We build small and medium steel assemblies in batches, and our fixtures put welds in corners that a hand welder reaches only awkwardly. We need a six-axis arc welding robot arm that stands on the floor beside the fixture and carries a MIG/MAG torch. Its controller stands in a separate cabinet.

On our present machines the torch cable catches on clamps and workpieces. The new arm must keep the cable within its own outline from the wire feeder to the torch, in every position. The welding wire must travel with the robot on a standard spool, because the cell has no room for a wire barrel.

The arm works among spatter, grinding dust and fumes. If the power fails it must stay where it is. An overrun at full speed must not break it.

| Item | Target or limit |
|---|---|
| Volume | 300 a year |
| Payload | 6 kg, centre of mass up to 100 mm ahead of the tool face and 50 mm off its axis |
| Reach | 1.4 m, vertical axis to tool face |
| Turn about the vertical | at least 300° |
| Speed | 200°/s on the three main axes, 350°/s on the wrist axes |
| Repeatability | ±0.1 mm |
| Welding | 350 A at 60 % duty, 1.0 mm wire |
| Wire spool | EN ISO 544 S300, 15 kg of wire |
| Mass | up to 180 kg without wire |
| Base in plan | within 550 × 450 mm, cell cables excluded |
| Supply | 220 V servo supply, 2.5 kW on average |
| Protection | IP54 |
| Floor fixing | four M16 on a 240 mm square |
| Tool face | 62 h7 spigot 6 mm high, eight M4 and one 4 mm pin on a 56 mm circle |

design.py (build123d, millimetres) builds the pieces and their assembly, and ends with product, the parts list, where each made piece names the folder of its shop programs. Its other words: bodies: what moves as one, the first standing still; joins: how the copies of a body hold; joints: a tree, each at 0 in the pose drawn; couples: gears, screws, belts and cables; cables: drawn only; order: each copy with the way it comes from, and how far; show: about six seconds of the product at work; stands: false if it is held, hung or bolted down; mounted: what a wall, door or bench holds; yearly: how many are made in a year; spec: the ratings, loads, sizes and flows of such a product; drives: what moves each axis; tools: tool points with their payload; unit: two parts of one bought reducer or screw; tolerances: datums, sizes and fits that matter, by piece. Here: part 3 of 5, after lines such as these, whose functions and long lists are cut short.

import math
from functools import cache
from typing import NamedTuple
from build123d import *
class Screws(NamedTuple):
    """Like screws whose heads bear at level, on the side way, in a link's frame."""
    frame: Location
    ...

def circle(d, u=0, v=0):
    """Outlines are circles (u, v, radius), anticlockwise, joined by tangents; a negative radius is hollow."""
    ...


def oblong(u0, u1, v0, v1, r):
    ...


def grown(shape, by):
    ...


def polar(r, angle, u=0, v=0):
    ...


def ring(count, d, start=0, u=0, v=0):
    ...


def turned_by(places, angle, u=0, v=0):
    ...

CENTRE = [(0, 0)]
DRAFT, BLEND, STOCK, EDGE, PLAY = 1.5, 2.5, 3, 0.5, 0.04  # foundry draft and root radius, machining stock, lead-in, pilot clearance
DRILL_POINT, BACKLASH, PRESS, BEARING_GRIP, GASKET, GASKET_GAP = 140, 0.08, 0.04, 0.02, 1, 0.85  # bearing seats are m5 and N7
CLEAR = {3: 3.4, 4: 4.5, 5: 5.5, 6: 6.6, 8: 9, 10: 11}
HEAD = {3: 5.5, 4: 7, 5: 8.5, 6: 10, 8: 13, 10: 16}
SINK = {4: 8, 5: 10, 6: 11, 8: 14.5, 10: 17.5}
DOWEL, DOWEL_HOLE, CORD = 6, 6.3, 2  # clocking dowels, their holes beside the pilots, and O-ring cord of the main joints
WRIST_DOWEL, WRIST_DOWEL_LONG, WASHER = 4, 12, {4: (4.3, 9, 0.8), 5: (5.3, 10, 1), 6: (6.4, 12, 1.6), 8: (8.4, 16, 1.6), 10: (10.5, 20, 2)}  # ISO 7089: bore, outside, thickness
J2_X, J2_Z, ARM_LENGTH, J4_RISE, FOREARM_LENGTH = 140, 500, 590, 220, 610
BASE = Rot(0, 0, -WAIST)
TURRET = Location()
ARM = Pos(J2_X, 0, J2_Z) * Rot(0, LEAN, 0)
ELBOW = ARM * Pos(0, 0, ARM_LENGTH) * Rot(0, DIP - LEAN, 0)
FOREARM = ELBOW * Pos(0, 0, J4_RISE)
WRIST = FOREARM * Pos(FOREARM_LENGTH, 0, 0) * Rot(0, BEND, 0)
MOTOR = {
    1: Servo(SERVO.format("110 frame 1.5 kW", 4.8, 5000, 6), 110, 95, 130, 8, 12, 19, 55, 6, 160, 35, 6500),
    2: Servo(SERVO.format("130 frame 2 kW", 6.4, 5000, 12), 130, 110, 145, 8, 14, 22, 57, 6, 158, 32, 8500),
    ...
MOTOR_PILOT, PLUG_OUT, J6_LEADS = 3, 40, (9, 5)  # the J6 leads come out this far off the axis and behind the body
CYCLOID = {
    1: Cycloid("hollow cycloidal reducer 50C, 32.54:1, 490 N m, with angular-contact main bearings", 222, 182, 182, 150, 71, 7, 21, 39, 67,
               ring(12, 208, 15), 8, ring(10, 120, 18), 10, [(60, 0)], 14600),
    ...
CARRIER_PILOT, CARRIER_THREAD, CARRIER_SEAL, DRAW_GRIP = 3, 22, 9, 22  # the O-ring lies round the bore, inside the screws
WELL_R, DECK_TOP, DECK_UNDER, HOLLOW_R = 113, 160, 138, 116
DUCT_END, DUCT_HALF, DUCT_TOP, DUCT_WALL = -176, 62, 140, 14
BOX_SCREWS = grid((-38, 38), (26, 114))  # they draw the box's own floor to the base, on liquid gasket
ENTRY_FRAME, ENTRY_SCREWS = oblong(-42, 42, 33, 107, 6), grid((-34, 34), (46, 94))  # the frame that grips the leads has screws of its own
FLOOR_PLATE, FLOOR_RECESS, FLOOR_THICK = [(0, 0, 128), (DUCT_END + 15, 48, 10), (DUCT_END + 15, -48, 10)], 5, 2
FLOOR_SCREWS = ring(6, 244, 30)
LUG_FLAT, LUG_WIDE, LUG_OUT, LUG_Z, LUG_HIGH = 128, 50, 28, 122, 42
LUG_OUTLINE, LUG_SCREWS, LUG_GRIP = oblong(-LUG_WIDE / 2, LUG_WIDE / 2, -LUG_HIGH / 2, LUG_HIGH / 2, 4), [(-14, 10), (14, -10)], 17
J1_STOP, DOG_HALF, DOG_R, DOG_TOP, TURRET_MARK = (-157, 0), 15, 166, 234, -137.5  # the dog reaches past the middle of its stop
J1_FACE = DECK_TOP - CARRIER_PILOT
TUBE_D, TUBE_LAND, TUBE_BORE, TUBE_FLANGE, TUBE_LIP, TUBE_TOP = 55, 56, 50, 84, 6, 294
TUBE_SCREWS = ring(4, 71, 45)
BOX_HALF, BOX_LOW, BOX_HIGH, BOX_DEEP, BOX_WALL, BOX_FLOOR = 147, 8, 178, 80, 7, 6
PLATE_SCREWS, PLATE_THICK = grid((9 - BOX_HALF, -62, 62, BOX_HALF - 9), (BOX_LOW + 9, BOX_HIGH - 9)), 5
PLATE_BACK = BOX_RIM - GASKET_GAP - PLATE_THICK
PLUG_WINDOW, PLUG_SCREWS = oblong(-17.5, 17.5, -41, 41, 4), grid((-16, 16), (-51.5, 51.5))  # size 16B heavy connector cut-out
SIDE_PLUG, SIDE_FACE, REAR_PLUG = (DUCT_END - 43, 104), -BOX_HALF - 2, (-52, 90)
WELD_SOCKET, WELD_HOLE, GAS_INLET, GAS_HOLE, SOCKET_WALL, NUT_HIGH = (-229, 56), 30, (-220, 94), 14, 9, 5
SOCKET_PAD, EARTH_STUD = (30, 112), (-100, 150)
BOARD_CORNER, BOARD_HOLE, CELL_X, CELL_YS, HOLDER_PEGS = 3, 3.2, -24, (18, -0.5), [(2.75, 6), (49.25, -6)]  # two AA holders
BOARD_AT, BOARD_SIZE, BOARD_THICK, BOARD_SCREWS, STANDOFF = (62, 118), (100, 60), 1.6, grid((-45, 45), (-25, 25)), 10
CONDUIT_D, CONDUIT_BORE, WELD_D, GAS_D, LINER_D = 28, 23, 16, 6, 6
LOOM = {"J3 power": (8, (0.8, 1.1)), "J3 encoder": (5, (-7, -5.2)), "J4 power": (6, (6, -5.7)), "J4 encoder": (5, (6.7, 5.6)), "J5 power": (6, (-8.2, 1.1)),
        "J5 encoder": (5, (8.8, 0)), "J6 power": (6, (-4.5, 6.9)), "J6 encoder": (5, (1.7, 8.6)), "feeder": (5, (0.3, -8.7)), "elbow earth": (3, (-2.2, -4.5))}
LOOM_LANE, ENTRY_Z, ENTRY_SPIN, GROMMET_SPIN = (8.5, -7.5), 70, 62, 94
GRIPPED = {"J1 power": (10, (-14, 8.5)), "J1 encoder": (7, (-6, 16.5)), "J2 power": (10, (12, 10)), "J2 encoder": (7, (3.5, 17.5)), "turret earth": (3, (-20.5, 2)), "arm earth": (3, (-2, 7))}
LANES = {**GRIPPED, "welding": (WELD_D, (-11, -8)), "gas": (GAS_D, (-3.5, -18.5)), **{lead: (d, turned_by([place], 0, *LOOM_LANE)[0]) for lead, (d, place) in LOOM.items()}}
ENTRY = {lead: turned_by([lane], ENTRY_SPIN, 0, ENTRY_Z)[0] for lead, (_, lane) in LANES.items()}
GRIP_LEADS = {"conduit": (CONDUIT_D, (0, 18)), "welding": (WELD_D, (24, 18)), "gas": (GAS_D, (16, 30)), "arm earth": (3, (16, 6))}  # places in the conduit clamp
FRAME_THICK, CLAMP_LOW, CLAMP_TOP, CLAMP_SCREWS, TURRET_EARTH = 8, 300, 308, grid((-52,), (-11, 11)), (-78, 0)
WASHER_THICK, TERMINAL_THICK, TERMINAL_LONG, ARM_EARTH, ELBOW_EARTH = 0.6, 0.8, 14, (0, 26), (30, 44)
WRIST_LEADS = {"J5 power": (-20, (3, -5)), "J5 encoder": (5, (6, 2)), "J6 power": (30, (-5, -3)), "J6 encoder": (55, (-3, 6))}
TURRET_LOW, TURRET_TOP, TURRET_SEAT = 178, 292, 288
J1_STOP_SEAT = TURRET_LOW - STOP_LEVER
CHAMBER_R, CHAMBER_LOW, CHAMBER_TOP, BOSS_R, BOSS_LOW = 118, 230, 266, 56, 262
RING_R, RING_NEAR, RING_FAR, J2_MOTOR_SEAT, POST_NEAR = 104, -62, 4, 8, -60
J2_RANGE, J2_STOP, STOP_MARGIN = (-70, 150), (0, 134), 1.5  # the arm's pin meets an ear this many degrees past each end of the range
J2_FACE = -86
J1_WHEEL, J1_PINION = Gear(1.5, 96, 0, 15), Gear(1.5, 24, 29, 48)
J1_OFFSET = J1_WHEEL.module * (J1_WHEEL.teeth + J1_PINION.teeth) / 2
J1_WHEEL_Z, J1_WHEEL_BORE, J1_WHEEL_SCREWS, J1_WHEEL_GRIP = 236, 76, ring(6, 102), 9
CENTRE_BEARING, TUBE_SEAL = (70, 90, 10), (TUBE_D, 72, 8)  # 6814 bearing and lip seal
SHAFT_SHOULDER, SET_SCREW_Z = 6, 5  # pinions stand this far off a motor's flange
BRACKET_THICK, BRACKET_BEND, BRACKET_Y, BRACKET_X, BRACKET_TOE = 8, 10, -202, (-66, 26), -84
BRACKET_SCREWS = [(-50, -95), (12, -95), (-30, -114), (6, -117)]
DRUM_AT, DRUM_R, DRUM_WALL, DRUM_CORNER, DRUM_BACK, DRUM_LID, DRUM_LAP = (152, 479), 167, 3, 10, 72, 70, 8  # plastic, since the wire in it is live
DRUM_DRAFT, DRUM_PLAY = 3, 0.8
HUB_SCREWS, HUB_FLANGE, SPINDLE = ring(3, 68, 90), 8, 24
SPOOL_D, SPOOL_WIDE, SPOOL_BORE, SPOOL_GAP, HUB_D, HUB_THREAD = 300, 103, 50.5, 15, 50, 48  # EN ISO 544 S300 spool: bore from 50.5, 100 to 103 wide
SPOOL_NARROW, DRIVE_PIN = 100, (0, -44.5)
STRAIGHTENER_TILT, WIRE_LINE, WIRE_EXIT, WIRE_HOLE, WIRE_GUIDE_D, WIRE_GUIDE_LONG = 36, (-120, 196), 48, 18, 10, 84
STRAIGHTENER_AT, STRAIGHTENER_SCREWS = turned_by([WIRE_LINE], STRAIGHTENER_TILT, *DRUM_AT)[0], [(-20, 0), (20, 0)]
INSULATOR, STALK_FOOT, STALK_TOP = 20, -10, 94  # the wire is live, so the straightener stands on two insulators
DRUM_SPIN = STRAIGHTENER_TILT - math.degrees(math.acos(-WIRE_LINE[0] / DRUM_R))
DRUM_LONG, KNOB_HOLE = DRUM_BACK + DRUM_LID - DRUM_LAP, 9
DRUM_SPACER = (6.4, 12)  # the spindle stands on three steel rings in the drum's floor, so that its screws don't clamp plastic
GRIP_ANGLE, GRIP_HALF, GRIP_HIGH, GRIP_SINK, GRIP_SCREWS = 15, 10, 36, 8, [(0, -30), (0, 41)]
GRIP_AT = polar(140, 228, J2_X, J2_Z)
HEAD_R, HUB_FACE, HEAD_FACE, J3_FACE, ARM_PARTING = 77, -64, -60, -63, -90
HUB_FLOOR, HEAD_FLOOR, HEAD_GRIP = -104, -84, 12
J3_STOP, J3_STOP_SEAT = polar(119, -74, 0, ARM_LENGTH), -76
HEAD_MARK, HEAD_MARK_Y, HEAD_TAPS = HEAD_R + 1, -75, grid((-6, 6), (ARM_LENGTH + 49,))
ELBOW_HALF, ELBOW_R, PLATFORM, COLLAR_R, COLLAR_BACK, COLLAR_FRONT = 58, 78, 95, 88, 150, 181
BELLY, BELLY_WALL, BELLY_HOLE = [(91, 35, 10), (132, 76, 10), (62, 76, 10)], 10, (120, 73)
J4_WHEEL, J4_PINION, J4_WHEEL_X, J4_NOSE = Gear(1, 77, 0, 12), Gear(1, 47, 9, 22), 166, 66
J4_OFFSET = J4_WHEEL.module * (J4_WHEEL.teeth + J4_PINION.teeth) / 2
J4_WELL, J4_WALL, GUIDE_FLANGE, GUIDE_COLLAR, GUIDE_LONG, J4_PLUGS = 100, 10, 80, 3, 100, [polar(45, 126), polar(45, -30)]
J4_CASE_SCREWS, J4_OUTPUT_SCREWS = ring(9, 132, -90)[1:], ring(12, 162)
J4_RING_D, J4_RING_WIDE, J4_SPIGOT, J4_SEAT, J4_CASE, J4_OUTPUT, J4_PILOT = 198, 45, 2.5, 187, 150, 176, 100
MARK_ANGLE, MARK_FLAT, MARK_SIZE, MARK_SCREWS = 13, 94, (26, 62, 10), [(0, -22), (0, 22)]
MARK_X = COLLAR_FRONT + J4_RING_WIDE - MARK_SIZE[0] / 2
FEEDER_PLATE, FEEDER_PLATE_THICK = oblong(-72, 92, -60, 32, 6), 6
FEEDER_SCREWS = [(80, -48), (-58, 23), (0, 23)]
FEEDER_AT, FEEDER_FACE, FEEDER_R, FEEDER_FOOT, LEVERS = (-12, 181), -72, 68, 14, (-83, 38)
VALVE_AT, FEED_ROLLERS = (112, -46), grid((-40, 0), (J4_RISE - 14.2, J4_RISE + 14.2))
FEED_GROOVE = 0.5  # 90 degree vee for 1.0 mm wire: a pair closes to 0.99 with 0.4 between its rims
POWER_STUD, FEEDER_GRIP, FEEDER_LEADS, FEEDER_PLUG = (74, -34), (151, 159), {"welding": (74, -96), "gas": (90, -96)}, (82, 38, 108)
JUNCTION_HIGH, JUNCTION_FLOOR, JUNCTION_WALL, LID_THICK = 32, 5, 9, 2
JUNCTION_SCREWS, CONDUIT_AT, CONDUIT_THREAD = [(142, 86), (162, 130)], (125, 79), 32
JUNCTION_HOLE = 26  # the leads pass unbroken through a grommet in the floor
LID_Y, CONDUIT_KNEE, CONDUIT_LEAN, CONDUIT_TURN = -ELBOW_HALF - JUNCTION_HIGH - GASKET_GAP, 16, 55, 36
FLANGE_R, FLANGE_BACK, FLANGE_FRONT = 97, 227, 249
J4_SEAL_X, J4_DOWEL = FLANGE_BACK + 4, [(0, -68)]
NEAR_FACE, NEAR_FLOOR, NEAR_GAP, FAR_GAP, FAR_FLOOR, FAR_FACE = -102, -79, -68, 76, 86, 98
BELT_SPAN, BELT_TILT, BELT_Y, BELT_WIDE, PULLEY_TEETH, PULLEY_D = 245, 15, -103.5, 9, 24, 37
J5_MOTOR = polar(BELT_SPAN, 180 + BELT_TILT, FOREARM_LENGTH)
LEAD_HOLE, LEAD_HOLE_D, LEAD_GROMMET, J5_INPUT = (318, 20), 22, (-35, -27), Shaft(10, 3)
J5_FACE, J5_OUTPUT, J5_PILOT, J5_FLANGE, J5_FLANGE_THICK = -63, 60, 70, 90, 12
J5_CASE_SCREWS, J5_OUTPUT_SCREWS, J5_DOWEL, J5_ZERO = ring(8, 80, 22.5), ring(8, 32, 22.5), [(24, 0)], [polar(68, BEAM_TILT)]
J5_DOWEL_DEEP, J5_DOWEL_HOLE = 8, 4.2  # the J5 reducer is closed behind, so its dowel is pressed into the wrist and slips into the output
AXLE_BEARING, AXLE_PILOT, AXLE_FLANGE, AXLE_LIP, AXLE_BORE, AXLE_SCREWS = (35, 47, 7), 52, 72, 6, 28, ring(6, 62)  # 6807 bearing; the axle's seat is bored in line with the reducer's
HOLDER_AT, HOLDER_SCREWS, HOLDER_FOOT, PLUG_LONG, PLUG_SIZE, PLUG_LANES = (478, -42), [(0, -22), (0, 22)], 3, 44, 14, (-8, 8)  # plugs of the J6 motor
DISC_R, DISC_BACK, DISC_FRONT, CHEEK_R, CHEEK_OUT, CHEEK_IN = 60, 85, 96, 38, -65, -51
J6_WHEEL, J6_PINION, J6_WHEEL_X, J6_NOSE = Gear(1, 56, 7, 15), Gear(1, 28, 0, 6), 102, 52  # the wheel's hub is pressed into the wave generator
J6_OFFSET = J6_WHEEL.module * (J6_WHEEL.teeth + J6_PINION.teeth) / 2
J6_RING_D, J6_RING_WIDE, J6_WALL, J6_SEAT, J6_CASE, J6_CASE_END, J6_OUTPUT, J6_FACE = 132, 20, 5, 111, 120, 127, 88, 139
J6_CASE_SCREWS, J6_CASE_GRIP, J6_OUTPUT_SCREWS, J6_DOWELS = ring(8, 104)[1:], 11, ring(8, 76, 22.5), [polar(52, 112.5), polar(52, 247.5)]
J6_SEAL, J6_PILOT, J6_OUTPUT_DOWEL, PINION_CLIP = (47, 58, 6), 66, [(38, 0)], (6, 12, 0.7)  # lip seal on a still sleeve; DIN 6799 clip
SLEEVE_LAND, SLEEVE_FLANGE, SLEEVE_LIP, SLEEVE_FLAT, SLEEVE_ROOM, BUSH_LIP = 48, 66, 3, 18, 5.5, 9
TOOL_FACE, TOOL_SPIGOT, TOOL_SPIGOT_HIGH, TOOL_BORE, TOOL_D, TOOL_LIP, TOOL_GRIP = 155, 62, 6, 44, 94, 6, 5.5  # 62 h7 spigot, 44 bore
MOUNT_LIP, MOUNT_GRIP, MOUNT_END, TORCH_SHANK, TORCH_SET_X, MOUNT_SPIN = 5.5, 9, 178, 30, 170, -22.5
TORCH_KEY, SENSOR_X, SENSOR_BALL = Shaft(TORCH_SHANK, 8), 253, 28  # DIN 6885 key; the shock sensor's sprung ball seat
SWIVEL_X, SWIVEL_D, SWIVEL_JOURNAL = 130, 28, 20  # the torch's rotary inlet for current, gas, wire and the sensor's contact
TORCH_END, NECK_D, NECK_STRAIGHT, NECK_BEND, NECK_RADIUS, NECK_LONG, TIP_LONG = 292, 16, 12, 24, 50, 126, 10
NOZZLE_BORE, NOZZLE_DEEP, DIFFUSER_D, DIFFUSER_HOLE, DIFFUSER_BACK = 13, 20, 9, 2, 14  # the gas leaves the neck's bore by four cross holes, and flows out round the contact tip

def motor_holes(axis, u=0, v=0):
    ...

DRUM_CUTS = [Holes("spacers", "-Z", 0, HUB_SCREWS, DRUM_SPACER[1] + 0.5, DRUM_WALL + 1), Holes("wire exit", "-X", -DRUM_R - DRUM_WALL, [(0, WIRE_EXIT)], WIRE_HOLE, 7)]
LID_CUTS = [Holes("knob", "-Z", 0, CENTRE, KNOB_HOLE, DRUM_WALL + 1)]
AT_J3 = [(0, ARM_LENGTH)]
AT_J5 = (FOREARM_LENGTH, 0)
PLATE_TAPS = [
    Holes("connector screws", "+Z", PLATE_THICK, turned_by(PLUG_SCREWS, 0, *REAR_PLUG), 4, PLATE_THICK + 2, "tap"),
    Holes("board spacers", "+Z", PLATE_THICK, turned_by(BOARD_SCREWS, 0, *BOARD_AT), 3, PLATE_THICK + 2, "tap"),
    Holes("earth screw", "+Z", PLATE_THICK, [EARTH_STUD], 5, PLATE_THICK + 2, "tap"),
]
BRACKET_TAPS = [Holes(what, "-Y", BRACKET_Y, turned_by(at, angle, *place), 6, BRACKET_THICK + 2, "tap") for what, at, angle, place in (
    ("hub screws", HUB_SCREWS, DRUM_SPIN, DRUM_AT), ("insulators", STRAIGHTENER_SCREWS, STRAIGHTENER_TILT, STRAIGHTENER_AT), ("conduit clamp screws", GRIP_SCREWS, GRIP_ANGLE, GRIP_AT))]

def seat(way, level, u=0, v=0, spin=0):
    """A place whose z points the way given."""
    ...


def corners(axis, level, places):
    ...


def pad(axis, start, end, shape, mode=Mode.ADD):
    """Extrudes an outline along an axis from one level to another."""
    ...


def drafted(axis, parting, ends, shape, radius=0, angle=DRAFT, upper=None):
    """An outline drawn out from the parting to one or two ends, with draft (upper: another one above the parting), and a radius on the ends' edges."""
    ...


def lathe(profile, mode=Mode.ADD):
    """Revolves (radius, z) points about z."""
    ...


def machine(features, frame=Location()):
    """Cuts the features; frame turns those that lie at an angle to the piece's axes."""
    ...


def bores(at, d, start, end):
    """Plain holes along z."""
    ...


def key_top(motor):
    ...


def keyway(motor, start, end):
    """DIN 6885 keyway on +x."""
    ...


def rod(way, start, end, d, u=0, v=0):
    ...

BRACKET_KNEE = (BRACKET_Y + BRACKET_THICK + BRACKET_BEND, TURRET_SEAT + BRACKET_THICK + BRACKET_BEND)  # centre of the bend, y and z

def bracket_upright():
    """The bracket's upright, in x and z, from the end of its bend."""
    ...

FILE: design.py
def bracket_foot():
    """The bracket's foot, in x and y, from the start of its bend."""
    with BuildPart() as foot:
        extrude(corners("Z", 0, [(BRACKET_X[0], BRACKET_KNEE[0]), (BRACKET_X[1], BRACKET_KNEE[0]), (BRACKET_X[1], BRACKET_TOE), (BRACKET_X[0], BRACKET_TOE)]), amount=BRACKET_THICK, dir=(0, 0, 1))
        fillet(foot.edges().filter_by(Axis.Z).group_by(Axis.Y)[-1], 10)
        bores(BRACKET_SCREWS, CLEAR[8], 0, BRACKET_THICK)
    return foot.part


def make_spool_bracket():
    with BuildPart() as bracket:
        add(bracket_foot().moved(Pos(0, 0, TURRET_SEAT)))
        add(bracket_upright().moved(seat("-Y", BRACKET_Y + BRACKET_THICK)))
        with BuildSketch(Plane.YZ.offset(BRACKET_X[0])):
            with Locations(BRACKET_KNEE):
                Circle(BRACKET_BEND + BRACKET_THICK)
                Circle(BRACKET_BEND, mode=Mode.SUBTRACT)
                Rectangle(20, 20, align=Align.MAX, mode=Mode.INTERSECT)
        extrude(amount=BRACKET_X[1] - BRACKET_X[0], dir=(1, 0, 0))
        machine(BRACKET_TAPS)
    return bracket.part


def drum_body(high, lap, skin):
    """The inside of a formed drum half (skin 0) or its outside (skin: the wall), up to high; lap steps the rim out over the other half."""
    lean, floor = math.tan(math.radians(DRUM_DRAFT)), DRUM_WALL - skin
    r = lambda z: DRUM_R + skin - lean * (DRUM_LID - z)
    step, knee, over = DRUM_BACK - lap, skin * math.tan(math.radians(15)), DRUM_R + DRUM_WALL + DRUM_PLAY + skin
    rim = [(r(step - 8 - knee), step - 8 - knee), (over, step - 1 - knee), (over + lean * (high - step), high)] if lap else [(r(high), high)]
    with BuildPart() as body:
        with BuildSketch(Plane.XZ) as section:
            Polygon((0, floor), (r(floor), floor), *rim, (0, high), align=None)
            fillet([v for v in section.vertices() if v.X > 0 and v.Y < floor + 0.1], DRUM_CORNER + skin)
        revolve(axis=Axis.Z)
    return body.part


def drum_half(high, lap, holes):
    with BuildPart() as half:
        add(drum_body(high, lap, DRUM_WALL))
        add(drum_body(high, lap, 0), mode=Mode.SUBTRACT)
        machine(holes)
    return half.part


def make_drum_back():
    return drum_half(DRUM_BACK, DRUM_LAP, DRUM_CUTS)


def make_drum_lid():
    return drum_half(DRUM_LID, 0, LID_CUTS)


def make_battery_board():
    with BuildPart() as board:
        pad("Z", 0, BOARD_THICK, oblong(-BOARD_SIZE[0] / 2, BOARD_SIZE[0] / 2, -BOARD_SIZE[1] / 2, BOARD_SIZE[1] / 2, BOARD_CORNER))
        bores(BOARD_SCREWS, BOARD_HOLE, 0, BOARD_THICK)
        bores([peg for y in CELL_YS for peg in turned_by(HOLDER_PEGS, 0, CELL_X, y)], 2.6, 0, BOARD_THICK)
    return board.part


# ---------------------------------------------------------------- bought units: motors (flange on z = 0, shaft up)


def motor_room(m):
    """Where the rotor's magnets end and begin, and their radius."""
    return -m.body + 0.3 * m.body, -m.flange - 6, 0.26 * m.frame


def make_stator(axis):
    m = MOTOR[axis]
    half, (low, high, magnet_r), relief = m.frame / 2, motor_room(m), HEAD[m.screw] / 2 + 0.6
    with BuildPart() as stator:
        pad("Z", -m.body, 0, oblong(-half, half, -half, half, m.frame / 8))
        for angle, at in zip((45, 135, 225, 315), motor_holes(axis)):  # room for the screw heads and a driver
            pad("Z", -m.body, -m.flange, [(*at, relief), (*polar(m.frame, angle), m.frame / 3)], Mode.SUBTRACT)
        if m.frame > 100:  # cooling ribs
            grooves = [Solid.make_box(4, 3, m.body - m.flange - 26, Plane((k * 9 - 2, half - 2.5, -m.body + 16))) for k in range(-3, 4)]
            add([groove.rotate(Axis.Z, angle) for groove in grooves for angle in (0, 90, 180)], mode=Mode.SUBTRACT)
        lathe([(0, 0), (m.pilot / 2 - PLAY / 2, 0), (m.pilot / 2 - PLAY / 2, MOTOR_PILOT - EDGE), (m.pilot / 2 - EDGE, MOTOR_PILOT), (0, MOTOR_PILOT)])
        bores(motor_holes(axis), CLEAR[m.screw], -m.flange, 0)
        bores(CENTRE, m.shaft + 3.06, -m.body, MOTOR_PILOT)
        bores(CENTRE, 2 * magnet_r + 1, low - 1, high + 1)
        bores(CENTRE, 0.8 * m.frame, -m.body, low - 8)
        if axis < 3:  # keyed power socket with its plug
            pad("Y", -half + 1, -half - 8, oblong(-17, 17, -m.body + 40, -m.body + 74, 3))
            add(rod("Y", -half - 8, -half - PLUG_OUT, 30, 0, -m.body + 57))
        elif axis < 6:
            pad("X", half - 1, half + 2.5, oblong(-9, 9, -m.body + 8, -m.body + 32, 2))
    return stator.part


def make_rotor(axis):
    m = MOTOR[axis]
    r, (low, high, magnet_r) = m.shaft / 2, motor_room(m)
    key_ends = (SHAFT_SHOULDER + 2, m.reach - 3) if axis < 6 else (SHAFT_SHOULDER + 0.2, SHAFT_SHOULDER + J6_PINION.z1 - 0.2)
    with BuildPart() as rotor:
        lathe([(0, -m.body - 6), (r / 2, -m.body - 6), (r / 2, -m.body), (r + 1.5, -m.body), (r + 1.5, low), (magnet_r, low), (magnet_r, high), (r + 1.5, high),
               (r + 1.5, SHAFT_SHOULDER), (r, SHAFT_SHOULDER), (r, m.reach - EDGE), (r - EDGE, m.reach), (0, m.reach)])
        pad("X", r - 3, key_top(m), [(0, key_ends[0] + m.key / 2, m.key / 2), (0, key_ends[1] - m.key / 2, m.key / 2)])  # DIN 6885 key, fitted by the maker
        if axis in (2, 3):
            bores(CENTRE, 6, m.reach - 17, m.reach)
        if axis == 6:  # groove for the pinion's clip
            lathe([(d / 2, SHAFT_SHOULDER + J6_PINION.z1 + z) for d, z in ((PINION_CLIP[0], 0), (PINION_CLIP[1], 0), (PINION_CLIP[1], 0.74), (PINION_CLIP[0], 0.74))], Mode.SUBTRACT)
    return rotor.part


def make_brake(axis):
    m = MOTOR[axis]
    with BuildPart() as brake:
        pad("Z", -m.body + 1, motor_room(m)[0] - 8, circle(0.8 * m.frame - 1))
        bores(CENTRE, m.shaft + 4, -m.body, 0)
    return brake.part


def make_encoder(axis):
    m = MOTOR[axis]
    with BuildPart() as encoder:
        pad("Z", -m.body - 4, -m.body, circle(0.9 * m.frame))
        add(drafted("Z", -m.body - 4, [-m.body - m.cap], circle(0.82 * m.frame), m.frame / 14, 4))
        bores(CENTRE, m.shaft / 2 + 0.1, -m.body - 7, -m.body)
        if axis < 3:  # keyed encoder socket with its plug
            add(rod("Y", -0.3 * m.frame, -m.frame / 2 - PLUG_OUT / 2, 24, 0, -m.body - m.cap / 2 - 1))
        elif axis < 6:
            pad("X", 0.3 * m.frame, m.frame / 2, oblong(-7, 7, -m.body - 16, -m.body - 5, 2))
        else:  # a flat, where the two flying leads come out under the stub axle
            pad("X", J6_LEADS[0], m.frame, oblong(-m.frame / 2, m.frame / 2, -m.body - m.cap - 2, -m.body - 1, 1), Mode.SUBTRACT)
    return encoder.part


def o_ring_groove(inside, face, into):
    """A face groove that squeezes its ring by a quarter."""
    lathe([(inside / 2 + r, face + into * z) for r, z in ((0.4, 0), (3.2, 0), (3.2, 0.75 * CORD), (0.4, 0.75 * CORD))], Mode.SUBTRACT)


def make_o_ring(inside, cord):
    with BuildPart() as seal:
        Torus(inside / 2 + cord / 2, cord / 2)
    return seal.part


# ---------------------------------------------------------------- bought units: reducers (output face on z = 0, body below)


def make_cycloid_case(axis):
    c = CYCLOID[axis]
    bore, pilot = c.carrier / 2 + 0.05, c.pilot / 2 - (PLAY if axis == 1 else PLAY / 2)
    with BuildPart() as case:
        lathe([(r, -z) for r, z in ((bore, c.nose_at), (c.nose / 2, c.nose_at), (c.nose / 2, c.flange_at), (c.flange / 2, c.flange_at), (c.flange / 2, c.seat_at), (pilot, c.seat_at),
                                    (pilot, c.length - 1), (c.pilot / 2 - 1, c.length), (bore, c.length), (bore, c.seat_at), (bore + 3, c.seat_at), (bore + 3, c.flange_at), (bore, c.flange_at))])
        bores(c.case_holes, CLEAR[c.case_screw], -c.seat_at, -c.flange_at)
        o_ring_groove(c.pilot - 0.4, -c.seat_at, 1)
    return case.part


def make_cycloid_carrier(axis):
    c = CYCLOID[axis]
    r, bore = c.carrier / 2 - PLAY / 2, c.bore / 2
    with BuildPart() as carrier:
        lathe([(r, -z) for r, z in ((bore, 0), (r - EDGE, 0), (r, EDGE), (r, c.flange_at + 0.05), (r + 3, c.flange_at + 0.05), (r + 3, c.seat_at - 0.05), (r, c.seat_at - 0.05),
                                    (r, c.length - 1), (bore, c.length - 1))])
        bores(c.carrier_holes, c.carrier_screw, -CARRIER_THREAD, 0)
        bores(c.dowel, DOWEL, -8, 0)
        o_ring_groove(c.bore + CARRIER_SEAL - 1.5, 0, -1)
    return carrier.part


def make_centre_shaft():
    """The J1 reducer's hollow input, which carries the wheel."""
    wheel, top, bore, journal = J1_FACE - J1_WHEEL_Z, J1_FACE - BOSS_LOW, TUBE_D / 2 + 2, (CENTRE_BEARING[0] + BEARING_GRIP) / 2
    with BuildPart() as shaft:
        lathe([(bore, -8), (35, -8), (35, wheel + 11), (58, wheel + 11), (58, wheel), (J1_WHEEL_BORE / 2 - 0.01, wheel), (J1_WHEEL_BORE / 2 - 0.01, top + 1), (J1_WHEEL_BORE / 2 - 1, top),
               (journal, top), (journal, top - CENTRE_BEARING[2] + EDGE), (journal - EDGE, top - CENTRE_BEARING[2]), (bore, top - CENTRE_BEARING[2])])
        bores(J1_WHEEL_SCREWS, 5, wheel, wheel + 11)
    return shaft.part


def make_input_gear(axis):
    """Keyed on the motor's shaft; in the motor's frame."""
    m, c = MOTOR[axis], CYCLOID[axis]
    tip = {2: J2_MOTOR_SEAT - J2_FACE, 3: ELBOW_HALF - J3_FACE}[axis] - 5
    with BuildPart() as gear:
        pad("Z", SHAFT_SHOULDER + 1, m.reach + 10, circle(m.shaft + 12))
        pad("Z", m.reach + 10, tip, circle(c.bore - 2))
        bores(CENTRE, m.shaft + 0.02, 0, m.reach)
        keyway(m, 0, m.reach)
        bores(CENTRE, CLEAR[6], 0, tip)
        bores(CENTRE, SINK[6], m.reach + DRAW_GRIP, tip)
    return gear.part


def tube(steps, bore):
    """Revolves (diameter, from z, to z) steps round a bore."""
    lathe([(bore / 2, steps[0][1]), *[(d / 2, z) for d, *ends in steps for z in ends], (bore / 2, steps[-1][2])])


def lead_in(part, z):
    chamfer(part.edges().filter_by(GeomType.CIRCLE).filter_by_position(Axis.Z, z - 0.01, z + 0.01).sort_by(SortBy.RADIUS)[-1], EDGE)


def make_j4_case():
    back = J4_SEAT - FLANGE_BACK
    with BuildPart() as case:
        tube([(J4_CASE - PLAY, back, -11)], 116)
        lead_in(case, back)
        bores(CENTRE, 118, back + 4, 0)
        bores(J4_CASE_SCREWS, 6, back, back + 18)
    return case.part


def make_j4_output():
    with BuildPart() as output:
        tube([(117.9, J4_SEAT - FLANGE_BACK + 4.05, -10), (J4_OUTPUT, -10, 0), (J4_PILOT - PLAY, 0, 3)], 72.1)
        lead_in(output, 3)
        bores(J4_OUTPUT_SCREWS, CLEAR[5], -10, 0)
        bores(J4_DOWEL, WRIST_DOWEL, -6, 0)
        bores(CENTRE, 100.1, -29.05, -13.95)
    return output.part


def make_j4_generator():
    nose = J4_WHEEL_X - FLANGE_BACK
    with BuildPart() as generator:
        tube([(J4_NOSE, nose, nose + J4_WHEEL.z1), (72, nose + J4_WHEEL.z1, -29), (100, -29, -14), (72, -14, -2)], TUBE_D + 3)
        lead_in(generator, nose)
    return generator.part


def make_j5_case():
    seat_z = NEAR_FLOOR - J5_FACE
    with BuildPart() as case:
        tube([(56, seat_z - J5_FLANGE_THICK - 4, seat_z - J5_FLANGE_THICK), (J5_FLANGE, seat_z - J5_FLANGE_THICK, seat_z), (J5_PILOT - PLAY, seat_z, seat_z + 10)], 10.06)
        lead_in(case, seat_z + 10)
        bores(CENTRE, J5_OUTPUT + 0.06, seat_z - 9, 0)
        bores(J5_CASE_SCREWS, CLEAR[4], seat_z - J5_FLANGE_THICK, seat_z)
    return case.part


def make_j5_output():
    back = NEAR_FLOOR - J5_FACE - 8.95
    with BuildPart() as output:
        pad("Z", back, 0, circle(J5_OUTPUT - PLAY))
        lead_in(output, 0)
        bores(CENTRE, 49, back, -13)
        bores(J5_OUTPUT_SCREWS, 6, -11, 0)
        bores(J5_DOWEL, J5_DOWEL_HOLE, -6, 0)
    return output.part


def make_j5_generator():
    with BuildPart() as generator:
        end = BELT_Y - J5_FACE - 14
        pad("Z", end, -14, circle(J5_INPUT.shaft))
        pad("X", 3, key_top(J5_INPUT), [(0, end + 3, J5_INPUT.key / 2), (0, end + 16, J5_INPUT.key / 2)])  # DIN 6885 key
        pad("Z", NEAR_FLOOR - J5_FACE - 8.5, -14, circle(48))
    return generator.part


def make_j6_case():
    back, end = J6_SEAT - J6_FACE, J6_CASE_END - J6_FACE
    with BuildPart() as case:
        tube([(J6_CASE - PLAY, back, end), (TOOL_D + 1, end, -1)], 62)
        lead_in(case, back)
        lead_in(case, end)
        bores(CENTRE, J6_OUTPUT + 0.06, back + 2, 0)
        bores(J6_CASE_SCREWS, CLEAR[4], back, end)
        bores(J6_CASE_SCREWS, SINK[4], back + J6_CASE_GRIP, end)
    return case.part


def make_j6_output():
    with BuildPart() as output:
        tube([(J6_OUTPUT - PLAY, J6_SEAT - J6_FACE + 2.05, 0)], 60.1)
        lead_in(output, 0)
        bores(J6_OUTPUT_SCREWS, 4, -10, 0)
        bores(J6_OUTPUT_DOWEL, WRIST_DOWEL, -6, 0)
        bores(CENTRE, J6_PILOT, -TOOL_LIP - 1, 0)
        bores(CENTRE, 80.1, -23.05, -11.95)
    return output.part


def make_j6_generator():
    nose = J6_WHEEL_X + J6_WHEEL.z1 - J6_FACE
    with BuildPart() as generator:
        tube([(60, nose - J6_WHEEL.z0, -23), (80, -23, -12), (60, -12, -TOOL_LIP - 2)], J6_SEAL[0] + 2)
        bores(CENTRE, J6_NOSE, nose - J6_WHEEL.z0, nose + 0.5)
    return generator.part


# ---------------------------------------------------------------- other bought parts


def make_race(size, outer):
    bore, outside, wide = size
    third = (outside - bore) / 6
    with BuildPart() as race:
        tube([(outside, 0, wide)], outside - 2 * third) if outer else tube([(bore + 2 * third, 0, wide)], bore)
        with BuildSketch(Plane.XZ):
            with Locations(((bore + outside) / 4, wide / 2)):
                Circle(0.8 * third + 0.03 * outer)
        revolve(axis=Axis.Z, mode=Mode.SUBTRACT if outer else Mode.ADD)
    return race.part


def make_lip_seal(size):
    shaft, outside, wide = size
    with BuildPart() as seal:
        lathe([(outside / 2, 0), (outside / 2, wide), (shaft / 2 + 2, wide), (shaft / 2 - 0.2, 2), (shaft / 2 + 2, 1), (shaft / 2 + 3, wide - 2), (outside / 2 - 2, wide - 2), (outside / 2 - 2, 0)])
    return seal.part


def make_pulley(on, flanged):
    """HTD 5M, teeth about z = 0, hub below. The belt slides sideways onto the one without flanges."""
    half = 6 if flanged else 7.5
    with BuildPart() as pulley:
        tube([(28, -14.5, -7.5), *[(PULLEY_D + 5, -7.5, -6)] * flanged, (PULLEY_D, -half, half), *[(PULLEY_D + 5, 6, 7.5)] * flanged], on.shaft + 0.02)
        keyway(on, -14.5, 7.5)
        bores(ring(PULLEY_TEETH, PULLEY_D - 1.2), 3.1, -half, half)
        add(rod("Y", 0, 15, 4, 0, -11), mode=Mode.SUBTRACT)
    return pulley.part


def make_belt():
    with BuildPart() as belt:
        for r, mode in ((PULLEY_D / 2 + 1.8, Mode.ADD), (PULLEY_D / 2, Mode.SUBTRACT)):
            pad("Z", -BELT_WIDE / 2, BELT_WIDE / 2, [(0, 0, r), (-BELT_SPAN, 0, r)], mode)
    return belt.part


def make_buffer(bore, d, high):
    with BuildPart() as buffer:
        tube([(d, 0, high)], bore)
    return buffer.part


def make_connector():
    """Bulkhead housing with its hood and levers."""
    with BuildPart() as connector:
        pad("Z", 0, 4, oblong(-22, 22, -57, 57, 4))
        pad("Z", 4, 29, oblong(-21.5, 21.5, -46.5, 46.5, 5))
        add(drafted("Z", 29, [58], oblong(-21, 21, -46, 46, 7), 5, 2))
        pad("Z", -16, 0, oblong(-17, 17, -39, 39, 2))
        for v in (-1, 1):
            pad("X", -11, 11, [(v * 48, 22, 5), (v * 50, 46, 5)])
        bores(PLUG_SCREWS, CLEAR[4], 0, 4)
    return connector.part


def make_panel_socket(hole, across, long):
    """A round panel fitting; its thread passes the box's wall."""
    with BuildPart() as socket:
        tube([(hole, -SOCKET_WALL - NUT_HIGH - 3, 0), (across, 0, 6), (hole, 6, long)], 0.43 * hole)
    return socket.part


def make_lock_nut(thread, across):
    with BuildPart() as nut:
        with BuildSketch():
            RegularPolygon(across / 2, 6, major_radius=False)
            Circle(thread / 2, mode=Mode.SUBTRACT)
        extrude(amount=NUT_HIGH)
    return nut.part


def make_entry_frame():
    """Grips each lead where it leaves the connector box."""
    with BuildPart() as frame:
        pad("Z", 0, FRAME_THICK, ENTRY_FRAME)
        bores(ENTRY_SCREWS, CLEAR[4], 0, FRAME_THICK)
        for lead, (d, _) in LANES.items():
            bores([ENTRY[lead]], d + 0.1, 0, FRAME_THICK)
    return frame.part


def make_cable_clamp():
    """Over the cable tube: it grips the leads that end near by, and only guides the loom, the welding lead and the gas hose."""
    with BuildPart() as clamp:
        pad("Z", TURRET_SEAT, CLAMP_TOP, oblong(-62, -40, -20, 20, 5))
        pad("Z", CLAMP_LOW, CLAMP_TOP, [(0, 0, 31), (-45, 14, 5), (-45, -14, 5)])
        bores(CLAMP_SCREWS, CLEAR[5], TURRET_SEAT, CLAMP_TOP)
        for d, lane in GRIPPED.values():
            bores([lane], d + 0.1, CLAMP_LOW, CLAMP_TOP)
        pad("Z", CLAMP_LOW, CLAMP_TOP, grown([(*LOOM_LANE, CONDUIT_BORE / 2), (*LANES["welding"][1], WELD_D / 2), (*LANES["gas"][1], GAS_D / 2)], 0.7), Mode.SUBTRACT)
    return clamp.part


def make_conduit_clamp():
    with BuildPart() as clamp:
        pad("Z", 0, GRIP_HIGH, oblong(-GRIP_HALF, GRIP_HALF, GRIP_SCREWS[0][1] - 8, GRIP_SCREWS[1][1] + 8, 4))
        bores(GRIP_SCREWS, CLEAR[6], 0, GRIP_HIGH)
        bores(GRIP_SCREWS, SINK[6], 0, GRIP_SINK)
        add([rod("X", -GRIP_HALF, GRIP_HALF, d + 0.1, *place) for d, place in GRIP_LEADS.values()], mode=Mode.SUBTRACT)
    return clamp.part


def make_loom_grommet():
    """Ribbed; it grips the loom's leads in the junction box's floor."""
    r = JUNCTION_HOLE / 2
    with BuildPart() as grommet:
        lathe([(0, 0), (r - 0.3, 0), (r + 0.3, 2.5), (r, 3), (r, JUNCTION_FLOOR), (0, JUNCTION_FLOOR)])
        for d, place in LOOM.values():
            bores([place], d + 0.1, 0, JUNCTION_FLOOR)
    return grommet.part


def make_edge_bush():
    """Ribbed; pushed into an end of the cable tube or the guide tube, which lies above z = 0."""
    r = TUBE_BORE / 2
    with BuildPart() as bush:
        lathe([(r - 1.5, -3), (r + 2, -3), (r + 2, 0), (r, 0), (r, 5), (r + 0.04, 5.5), (r - 0.3, 8), (r - 1.5, 8)])
        fillet(bush.edges().group_by(Axis.Z)[0].sort_by(SortBy.RADIUS)[0], 2.8)
    return bush.part


def make_wrist_bush():
    """Ribbed, and open toward the J6 motor; its trumpet leads the torch cable into the sleeve, which lies above z = 0."""
    r = TOOL_BORE / 2
    with BuildPart() as bush:
        lathe([(r - 1.5, -BUSH_LIP), (r + 3, -BUSH_LIP), (r + 3, 0), (r, 0), (r, 8), (r + 0.04, 8.5), (r - 0.3, 11), (r - 1.5, 11)])
        with BuildSketch(Plane.XZ):
            with BuildLine():
                flare = TangentArc((r - 1.5, 0), (r + 1.5, -BUSH_LIP), tangent=(0, -1))
                Polyline(flare @ 1, (0, -BUSH_LIP), (0, 0), flare @ 0)
            make_face()
        revolve(axis=Axis.Z, mode=Mode.SUBTRACT)
        pad("Z", -BUSH_LIP, 11, oblong(SLEEVE_FLAT - 1, 2 * r, -12, 12, 1), Mode.SUBTRACT)
        pad("Z", -BUSH_LIP, 0, oblong(SLEEVE_FLAT, 2 * r, -2 * r, 2 * r, 1), Mode.SUBTRACT)
    return bush.part


def make_wrist_plugs():
    """The keyed in-line plugs of the J6 motor, mated, in their holder."""
    with BuildPart() as plugs:
        pad("Z", 0, HOLDER_FOOT, oblong(-10, 10, HOLDER_SCREWS[0][1] - 5, HOLDER_SCREWS[1][1] + 5, 3))
        for v in PLUG_LANES:
            pad("X", -PLUG_LONG / 2, PLUG_LONG / 2, oblong(v - PLUG_SIZE / 2, v + PLUG_SIZE / 2, HOLDER_FOOT, HOLDER_FOOT + PLUG_SIZE, 2))
        bores(HOLDER_SCREWS, CLEAR[4], 0, HOLDER_FOOT)
    return plugs.part


def make_lock_washer():
    with BuildPart() as washer:
        tube([(10, 0, WASHER_THICK)], 5.3)
    return washer.part


def make_plain_washer(size):
    bore, outside, thick = WASHER[size]
    with BuildPart() as washer:
        tube([(outside, 0, thick)], bore)
    return washer.part


def make_pinion_clip():
    """Open toward +x."""
    bore, outside, thick = PINION_CLIP
    with BuildPart() as clip:
        tube([(outside, 0, thick)], bore)
        pad("Z", 0, thick, oblong(0, outside, -2.63, 2.63, 0.5), Mode.SUBTRACT)
    return clip.part

def make_lead_grommet():
    """Ribbed; it grips the wrist's leads and shuts the forearm's motor room."""
    low, high = LEAD_GROMMET
    with BuildPart() as grommet:
        lathe([(0, low), *[(LEAD_HOLE_D / 2 + rib, z) for k in (0, 4) for rib, z in ((-0.3, low + k), (0.3, low + k + 2.5), (0, low + k + 3))], (LEAD_HOLE_D / 2, high), (0, high)])
        for lead, (_, place) in WRIST_LEADS.items():
            bores([place], LOOM[lead][0] + 0.1, low, high)
    return grommet.part


def make_ring_terminal():
    with BuildPart() as terminal:
        pad("Z", 0, TERMINAL_THICK, [(0, 0, 5), (8, 0, 2)])
        add(rod("X", 7, TERMINAL_LONG, 4.2, 0, 2.2))
        bores(CENTRE, 5.3, 0, TERMINAL_THICK)
    return terminal.part


def make_insulator():
    """Its stud and its threaded insert are moulded in, and don't meet."""
    with BuildPart() as insulator:
        with BuildSketch():
            RegularPolygon(8.5, 6, major_radius=False)
        extrude(amount=INSULATOR)
        pad("Z", -BRACKET_THICK, 0, circle(6))
        bores(CENTRE, 6, INSULATOR - 8, INSULATOR)
    return insulator.part


def make_wire_guide():
    """Screwed into the straightener's stalk, on z = 0; its trumpet stands just off the spool's rim."""
    with BuildPart() as guide:
        tube([(WIRE_GUIDE_D + 2, -WIRE_GUIDE_LONG, 5 - WIRE_GUIDE_LONG), (WIRE_GUIDE_D, 5 - WIRE_GUIDE_LONG, 0), (8, 0, 8)], 2)
        fillet(guide.edges().group_by(Axis.Z)[0].sort_by(SortBy.RADIUS)[0], 4)
    return guide.part


def make_spacer():
    with BuildPart() as spacer:
        with BuildSketch():
            RegularPolygon(2.75, 6, major_radius=False)
        extrude(amount=STANDOFF)
        pad("Z", -PLATE_THICK, 0, circle(3))
        bores(CENTRE, 3, STANDOFF - 7, STANDOFF)
    return spacer.part


def make_spindle():
    top = DRUM_LONG - 2 * DRUM_WALL
    with BuildPart() as spindle:
        pad("Z", 0, HUB_FLANGE, circle(84))
        pad("Z", HUB_FLANGE, top, circle(SPINDLE))
        pad("Z", SPOOL_GAP + SPOOL_WIDE, SPOOL_GAP + SPOOL_WIDE + 8, circle(40))  # brake nut
        bores(HUB_SCREWS, CLEAR[6], 0, HUB_FLANGE)
        bores(HUB_SCREWS, SINK[6], 2.5, HUB_FLANGE)
        bores(CENTRE, 8, top - 20, top)
        bores(CENTRE, 16, top - 2, top)
    return spindle.part


def make_spool_hub():
    """Its pin drives the brake from the spool; its thread reaches down to the narrowest spool."""
    thread, top = SPOOL_GAP + SPOOL_NARROW - 2, SPOOL_GAP + SPOOL_WIDE + 8
    with BuildPart() as hub:
        tube([(HUB_D, HUB_FLANGE + 0.05, SPOOL_GAP - 4), (HUB_D + 6, SPOOL_GAP - 4, SPOOL_GAP), (HUB_D, SPOOL_GAP, thread), (HUB_THREAD, thread, top)], SPINDLE + 0.2)
        lead_in(hub, thread)
        pad("Z", SPOOL_GAP - 4, SPOOL_GAP, [(0, -24, 10), (*DRIVE_PIN, 7)])
        add(drafted("Z", SPOOL_GAP, [SPOOL_GAP + 12], circle(9, *DRIVE_PIN), 2))
        bores(CENTRE, 40.5, SPOOL_GAP + SPOOL_WIDE, top)
    return hub.part


def make_spool():
    r, bore = SPOOL_D / 2, SPOOL_BORE / 2
    with BuildPart() as spool:
        lathe([(bore, 0), (r, 0), (r, 4), (115, 4), (115, SPOOL_WIDE - 4), (r, SPOOL_WIDE - 4), (r, SPOOL_WIDE), (100, SPOOL_WIDE), (100, 4), (bore + 4, 4), (bore + 4, SPOOL_WIDE), (bore, SPOOL_WIDE)])
        bores([DRIVE_PIN], 10, 0, 4)
    return spool.part


def make_drum_knob():
    with BuildPart() as knob:
        pad("Z", 0, 7, circle(24))
        fillet(knob.edges().sort_by(Axis.Z)[-1], 3)
        pad("Z", -15, 0, circle(8))
    return knob.part


def make_drum_spacer():
    with BuildPart() as spacer:
        tube([(DRUM_SPACER[1], 0, DRUM_WALL)], DRUM_SPACER[0])
    return spacer.part


def make_knob_retainer():
    with BuildPart() as retainer:
        tube([(14, 0, 1)], 7.8)
    return retainer.part


def make_straightener():
    """Foot on z = 0, hollow stalk along +y, roller block on top with the liner's socket."""
    way = WIRE_EXIT - INSULATOR
    with BuildPart() as unit:
        pad("Z", 0, 6, oblong(-30, 30, -12, 12, 4))
        pad("Z", 6, way + 10, oblong(-10, 10, STALK_FOOT, 10, 3))
        add(rod("Y", 0, 46, 18, 0, way))
        pad("Y", 38, 41, oblong(-34, 10, way - 15, way + 15, 3))
        add(drafted("Y", 46, [STALK_TOP], oblong(-48, 48, way - 21, way + 31, 5), 4, 0.5))
        bores(STRAIGHTENER_SCREWS, CLEAR[6], 0, 6)
        for start, end, d in ((STALK_FOOT, STALK_TOP, 3), (STALK_FOOT, STALK_FOOT + 11, 8), (STALK_TOP - 12, STALK_TOP, LINER_D + 0.1)):
            add(rod("Y", start, end, d, 0, way), mode=Mode.SUBTRACT)
    return unit.part


def make_feeder():
    """Disc motor, gear head and roller block on an insulating foot; in the elbow's frame."""
    foot, (x, z) = PLATFORM + FEEDER_PLATE_THICK, FEEDER_AT
    with BuildPart() as feeder:
        pad("Z", foot, foot + FEEDER_FOOT, FEEDER_PLATE)
        pad("Y", -58, -34, [(x - 40, foot + 8, 4), (x + 40, foot + 8, 4), (x, z - 20, 30)])
        add(drafted("Y", -34, [FEEDER_FACE + 5], circle(2 * FEEDER_R, x, z), 5))
        add(drafted("Y", FEEDER_FACE + 5, [FEEDER_FACE], circle(2 * FEEDER_R - 24, x, z), 2, 10))
        for at in ring(2, 62, 175, x, z):  # brush caps
            add(rod("Y", FEEDER_FACE + 3, FEEDER_FACE - 1, 18, *at), mode=Mode.SUBTRACT)
        for at in (polar(26, 115, x, z), polar(8, 60, x, z), polar(30, 15, x, z)):  # terminals
            add(rod("Y", FEEDER_FACE, FEEDER_FACE - 2, 10, *at))
        add(rod("Y", -34, -14, 78, -28, J4_RISE - 8))
        pad("Y", -14, -8, oblong(LEVERS[0] - 9, LEVERS[1] + 12, J4_RISE - 29, J4_RISE + 27, 20))
        for lever in LEVERS:  # guide posts, each with a pressure lever
            pad("Y", -8, 14, oblong(lever - 9, lever + 9, J4_RISE - 20, J4_RISE + 16, 4))
            add(rod("Z", J4_RISE + 16, J4_RISE + 36, 11, lever, 3))
            add(drafted("Z", J4_RISE + 62, [J4_RISE + 28], circle(21, lever, 3), 3, 3))
        add(rod("X", LEVERS[1] + 9, 122, 28, 0, J4_RISE))  # torch connector
        add(rod("X", 96, 116, 44, 0, J4_RISE))
        add(rod("X", LEVERS[0] - 9, LEVERS[0] - 18, 14, 0, J4_RISE))
        for at in FEED_ROLLERS:
            add([rod("Y", -8, 6.1, 10, *at), rod("Y", 6.1, 9, 16, *at)])
        add(rod("X", -110, 130, 3, 0, J4_RISE), mode=Mode.SUBTRACT)
        pad("Y", -39, -33, [(x + 50, z - 22, 8), (VALVE_AT[0], 166, 8)])  # gas valve on its bracket
        add(rod("Z", 150, 190, 26, *VALVE_AT))
        add(rod("Y", -8, POWER_STUD[1], 22, POWER_STUD[0], J4_RISE))  # the welding lead's lug, under its boot
        add(rod("Y", 30, FEEDER_PLUG[1], 12, *FEEDER_PLUG[::2]))  # keyed plug of motor, valve and shock sensor
        pad("Z", *FEEDER_GRIP, oblong(44, 60, -100, -50, 4))
        pad("Z", *FEEDER_GRIP, oblong(44, 97, -108, -84, 4))  # clamp for the welding lead and the gas hose
        for lead, place in FEEDER_LEADS.items():
            bores([place], LANES[lead][0] + 0.1, *FEEDER_GRIP)
        add([rod("Z", foot, foot + FEEDER_FOOT, CLEAR[6], *at) for at in FEEDER_SCREWS], mode=Mode.SUBTRACT)
    return feeder.part


def make_feed_roller():
    with BuildPart() as roller:
        lathe([(5.02, -6), (14, -6), (14, -FEED_GROOVE), (14 - FEED_GROOVE, 0), (14, FEED_GROOVE), (14, 7.9), (5.02, 7.9)])
    return roller.part


def make_conduit_elbow():
    """Its thread passes the lid, on z = 0; its mouth leans toward -x."""
    mouth = Plane((0, 0, CONDUIT_KNEE), z_dir=(-math.cos(math.radians(CONDUIT_LEAN)), 0, math.sin(math.radians(CONDUIT_LEAN))))
    with BuildPart() as fitting:
        tube([(CONDUIT_THREAD, -LID_THICK - NUT_HIGH - 2, 0), (CONDUIT_THREAD + 5, 0, 4), (CONDUIT_THREAD, 4, CONDUIT_KNEE)], 2)
        add(Solid.make_sphere(CONDUIT_D / 2 + 4, Plane((0, 0, CONDUIT_KNEE), z_dir=(0, 1, 0)), -90, 90))
        add(Solid.make_cylinder(CONDUIT_D / 2 + 3, 28, mouth))
        add([Solid.make_cylinder(CONDUIT_D / 2 + 0.3, 30, mouth.offset(-1)), Solid.make_cylinder(CONDUIT_D / 2 - 1, CONDUIT_KNEE + 17, Plane((0, 0, -10)))], mode=Mode.SUBTRACT)
    return fitting.part


def make_torch_body():
    """Along z from the tool flange's face: the keyed shank and the shock sensor's housing."""
    shoulder, ball = MOUNT_END - TOOL_FACE, SENSOR_X - TOOL_FACE
    with BuildPart() as key:
        pad("X", 11, key_top(TORCH_KEY), [(0, 1 + TORCH_KEY.key / 2, TORCH_KEY.key / 2), (0, shoulder - 1 - TORCH_KEY.key / 2, TORCH_KEY.key / 2)])
    with BuildPart() as torch:
        tube([(TORCH_SHANK - PLAY, -10, shoulder), (40, shoulder, shoulder + 4), (31, shoulder + 4, 46), (40, 46, ball + 4), (35, ball + 4, ball + 8)], 6)
        lead_in(torch, -10)
        add(key.part.rotate(Axis.Z, MOUNT_SPIN))
        pad("Y", 10, 30, oblong(-13, 13, 50, 84, 3))  # cable clamp
        bores(CENTRE, SWIVEL_JOURNAL + 0.06, -10, shoulder)
        bores(CENTRE, SWIVEL_JOURNAL + 2.06, 10, 14)
        with Locations((0, 0, ball)):
            Sphere(SENSOR_BALL / 2 + 0.03, mode=Mode.SUBTRACT)
    return torch.part


def make_torch_swivel():
    """The rotary inlet's still half, on which the torch cable ends: J6 turns the torch round it, so that only J4 twists the cable."""
    with BuildPart() as swivel:
        tube([(SWIVEL_D, SWIVEL_X - TOOL_FACE, -10.05), (SWIVEL_JOURNAL, -10.05, 10.05), (SWIVEL_JOURNAL + 2, 10.05, 13.95), (SWIVEL_JOURNAL, 13.95, MOUNT_END - TOOL_FACE - 0.05)], 6)
    return swivel.part


def make_torch_head():
    """The shock sensor's moving half, which holds the neck: in a crash it tips against its spring and opens the stop contact."""
    end, ball = TORCH_END - TOOL_FACE, SENSOR_X - TOOL_FACE
    with BuildPart() as head:
        with Locations((0, 0, ball)):
            Sphere(SENSOR_BALL / 2)
        tube([(20, ball, ball + 12), (26, ball + 12, end - 18)], 6)
        with BuildSketch(Plane.XY.offset(end - 18)):
            RegularPolygon(16, 6, major_radius=False)
        extrude(amount=18)
        bores(CENTRE, 6, 0, end)
        bores(CENTRE, NECK_D, end - 25, end)
    return head.part


def neck_end():
    """Where the neck ends, in the torch's frame."""
    bend = Pos(0, -NECK_RADIUS, TORCH_END - TOOL_FACE + NECK_STRAIGHT) * Rot(NECK_BEND, 0, 0)
    return bend * Pos(0, NECK_RADIUS, NECK_LONG)


def make_torch_neck():
    end = TORCH_END - TOOL_FACE
    with BuildPart() as gas_way:
        tube([(NOZZLE_BORE, -NOZZLE_DEEP, 0)], DIFFUSER_D)
        for axis in "XY":
            add(rod(axis, -DIFFUSER_D / 2 - 1, DIFFUSER_D / 2 + 1, DIFFUSER_HOLE, 0, -DIFFUSER_BACK))
    with BuildPart() as neck:
        with BuildLine(Plane.YZ) as path:
            straight = Line((0, end - 25), (0, end + NECK_STRAIGHT))
            bend = JernArc(straight @ 1, straight % 1, NECK_RADIUS, NECK_BEND)
            PolarLine(bend @ 1, NECK_LONG, 90 + NECK_BEND)
        with BuildSketch(Plane.XY.offset(end - 25)):
            Circle(NECK_D / 2)
            Circle(3, mode=Mode.SUBTRACT)
        sweep(path=path.line)
        add(neck_end() * gas_way.part, mode=Mode.SUBTRACT)
    return neck.part


def make_contact_tip():
    with BuildPart() as tip:
        lathe([(0.6, -8), (3, -8), (3, 0), (4, 0), (2.5, TIP_LONG), (0.6, TIP_LONG)])
    return tip.part


@cache
def make_screw(size, length, standard):
    """Head on z = 0, shank down; a set screw's top is on z = 0."""
    high = {"ISO4762": size, "ISO7380": 0.55 * size, "ISO4026": 0}[standard]
    with BuildPart() as screw:
        r, tip = size / 2, min(0.12 * size, 0.6)
        head = {"ISO4762": [(HEAD[size] / 2, 0), (HEAD[size] / 2, 0.9 * high), (HEAD[size] / 2 - 0.1 * high, high)],
                "ISO7380": [(0.95 * size, 0), (0.95 * size, 0.15 * high), (0.86 * size, 0.4 * high), (0.39 * size + 0.3, high)], "ISO4026": []}[standard]
        lathe([(0, -length), (r - tip, -length), (r, tip - length), (r, 0), *head, (0, high)])
        with BuildSketch(Plane.XY.offset(high)):
            RegularPolygon((0.4 if standard == "ISO4762" else 0.27) * size, 6, major_radius=False)
        extrude(amount=-0.45 * size, mode=Mode.SUBTRACT)
    return screw.part


def make_dowel(d, length):
    with BuildPart() as dowel:
        pad("Z", 0, length, circle(d))
        chamfer(dowel.edges().filter_by(GeomType.CIRCLE), 0.1 * d)
    return dowel.part


# ---------------------------------------------------------------- where things sit

MOTOR_AT = {
    1: TURRET * seat("-Z", TURRET_SEAT, 0, J1_OFFSET, 270),
    2: TURRET * seat("-Y", J2_MOTOR_SEAT, J2_X, J2_Z),
    3: ELBOW * seat("-Y", ELBOW_HALF, spin=90),
    4: ELBOW * seat("+X", COLLAR_BACK, 0, J4_RISE - J4_OFFSET),
    5: FOREARM * seat("-Y", NEAR_FLOOR, *J5_MOTOR, 180),
    6: WRIST * seat("+X", DISC_FRONT, J6_OFFSET),
}
PINION = {1: J1_PINION, 4: J4_PINION, 6: J6_PINION}
ROTOR_AT = {axis: MOTOR_AT[axis] * Rot(0, 0, 180 / PINION[axis].teeth if axis in PINION else 0) for axis in MOTOR_AT}
CASE_AT = {1: TURRET * seat("-Z", J1_FACE), 2: TURRET * seat("-Y", J2_FACE, J2_X, J2_Z), 3: ELBOW * seat("-Y", J3_FACE),
           4: FOREARM * seat("+X", FLANGE_BACK), 5: FOREARM * seat("+Y", J5_FACE, *AT_J5), 6: WRIST * seat("+X", J6_FACE)}
OUTPUT_AT = {**CASE_AT, 1: BASE * seat("-Z", J1_FACE), 2: ARM * seat("-Y", J2_FACE), 3: ARM * seat("-Y", J3_FACE, *AT_J3[0]), 5: WRIST * seat("+Y", J5_FACE)}
PINION_AT = {axis: ROTOR_AT[axis] * Pos(0, 0, SHAFT_SHOULDER) for axis in PINION}
PULLEY_AT = [FOREARM * seat("-Y", BELT_Y, *J5_MOTOR, 180), FOREARM * seat("+Y", BELT_Y, *AT_J5)]
LUG_AT = [BASE * Rot(0, 0, angle) * seat("-Y", -LUG_FLAT, 0, LUG_Z) for angle in (0, 180)]
PLATE_AT = BASE * seat("+X", PLATE_BACK)
SOCKET_AT = [BASE * seat("+Y", -SIDE_FACE, *at) for at in (WELD_SOCKET, GAS_INLET)]
BOARD = PLATE_AT * Pos(*BOARD_AT, PLATE_THICK + STANDOFF)
EARTH_AT = [PLATE_AT * seat("+Z", PLATE_THICK, *EARTH_STUD), TURRET * seat("+Z", TURRET_SEAT, *TURRET_EARTH, 90), ELBOW * seat("+Z", PLATFORM, *ELBOW_EARTH),
            ARM * seat("-Y", HUB_FLOOR, *ARM_EARTH, 270)]
EARTH_STACK = WASHER_THICK + TERMINAL_THICK + WASHER[5][2]
GUIDE_AT = FOREARM * seat("+X", COLLAR_BACK - GUIDE_COLLAR)
PLUG_AT = [BASE * seat("-Y", SIDE_FACE, *SIDE_PLUG), PLATE_AT * seat("-Z", 0, *REAR_PLUG)]
DRUM = TURRET * seat("-Y", BRACKET_Y, *DRUM_AT, DRUM_SPIN)
STRAIGHTENER = TURRET * seat("-Y", BRACKET_Y - INSULATOR, *STRAIGHTENER_AT, STRAIGHTENER_TILT)
STALK = STRAIGHTENER * seat("+Y", STALK_FOOT, 0, WIRE_EXIT - INSULATOR)
GRIP = TURRET * seat("-Y", BRACKET_Y + BRACKET_THICK + GRIP_HIGH, *GRIP_AT, GRIP_ANGLE)
STOP_AT = [BASE * seat("+Z", J1_STOP_SEAT, *J1_STOP), ARM * seat("+Y", HUB_FACE, *J2_STOP), ARM * seat("+Y", J3_STOP_SEAT, *J3_STOP)]
J4_RING_AT = FOREARM * seat("+X", COLLAR_FRONT - J4_SPIGOT, spin=MARK_ANGLE)
MARK_AT = [FOREARM * Rot(MARK_ANGLE, 0, 0) * seat("-Y", -MARK_FLAT, MARK_X), ARM * seat("+X", HEAD_MARK, HEAD_MARK_Y, ARM_LENGTH)]
JUNCTION_AT = ELBOW * seat("-Y", -ELBOW_HALF)
LOOM_GROMMET = ELBOW * seat("+Y", -ELBOW_HALF - JUNCTION_FLOOR, *BELLY_HOLE, GROMMET_SPIN)
HOLDER = FOREARM * seat("+Y", FAR_FLOOR, *HOLDER_AT)
OUTPUT_DOWELS = {4: (*J4_DOWEL[0], -6), 5: (*J5_DOWEL[0], J5_DOWEL_DEEP - WRIST_DOWEL_LONG), 6: (*J6_OUTPUT_DOWEL[0], -6)}
CONDUIT = ELBOW * seat("-Y", LID_Y - LID_THICK, *CONDUIT_AT, CONDUIT_TURN)
COVER_AT = [FOREARM * seat("-Y", NEAR_FACE - GASKET_GAP, *AT_J5), FOREARM * seat("+Y", FAR_FACE + GASKET_GAP, *AT_J5)]
AXLE_AT = FOREARM * seat("-Y", FAR_FLOOR + AXLE_LIP, *AT_J5)
SLEEVE_AT = WRIST * seat("+X", DISC_FRONT - SLEEVE_LIP)
MOUNT_AT = WRIST * seat("+X", TOOL_FACE - MOUNT_LIP, spin=MOUNT_SPIN)
TORCH = WRIST * seat("+X", TOOL_FACE)
SQUEEZE = (GASKET - GASKET_GAP) / 2

SCREWS = {
    "Floor plate screw": Screws(BASE, "-Z", FLOOR_RECESS - FLOOR_THICK, FLOOR_SCREWS, 4, 10, "ISO7380"),
    "Cable tube screw": Screws(BASE, "-Z", DECK_UNDER - TUBE_LIP, TUBE_SCREWS, 5, 16),
    "J1 carrier screw": Screws(BASE, "-Z", DECK_UNDER, CYCLOID[1].carrier_holes, 10, 35),
    "Near lug screw": Screws(LUG_AT[0], "+Z", LUG_GRIP, LUG_SCREWS, 8, 30),
    "Far lug screw": Screws(LUG_AT[1], "+Z", LUG_GRIP, LUG_SCREWS, 8, 30),
    "Connector box screw, thread lock": Screws(BASE, "-X", DUCT_END - BOX_FLOOR - WASHER[6][2], BOX_SCREWS, 6, 20),
    "Entry clamp screw": Screws(BASE, "-X", DUCT_END - BOX_FLOOR - FRAME_THICK - WASHER[4][2], ENTRY_SCREWS, 4, 14),
    "Connector plate screw": Screws(PLATE_AT, "-Z", 0, PLATE_SCREWS, 4, 12),
    "Side connector screw": Screws(PLUG_AT[0], "+Z", 4, PLUG_SCREWS, 4, 10),
    "Rear connector screw": Screws(PLUG_AT[1], "+Z", 4, PLUG_SCREWS, 4, 8),
    "Earth screw": Screws(EARTH_AT[0], "+Z", EARTH_STACK, CENTRE, 5, 8),
    "Turret earth screw": Screws(EARTH_AT[1], "+Z", EARTH_STACK, CENTRE, 5, 12),
    "Elbow earth screw": Screws(EARTH_AT[2], "+Z", EARTH_STACK, CENTRE, 5, 12),
    "Cable clamp screw": Screws(TURRET, "+Z", CLAMP_TOP, CLAMP_SCREWS, 5, 30),
    "Board screw": Screws(PLATE_AT, "+Z", PLATE_THICK + STANDOFF + BOARD_THICK, PLATE_TAPS[1].at, 3, 6),
    "J1 case screw": Screws(CASE_AT[1], "+Z", -CYCLOID[1].flange_at, CYCLOID[1].case_holes, 8, 35),
    "J1 wheel screw, thread lock": Screws(TURRET, "+Z", J1_WHEEL_Z + J1_WHEEL_GRIP, J1_WHEEL_SCREWS, 5, 16),
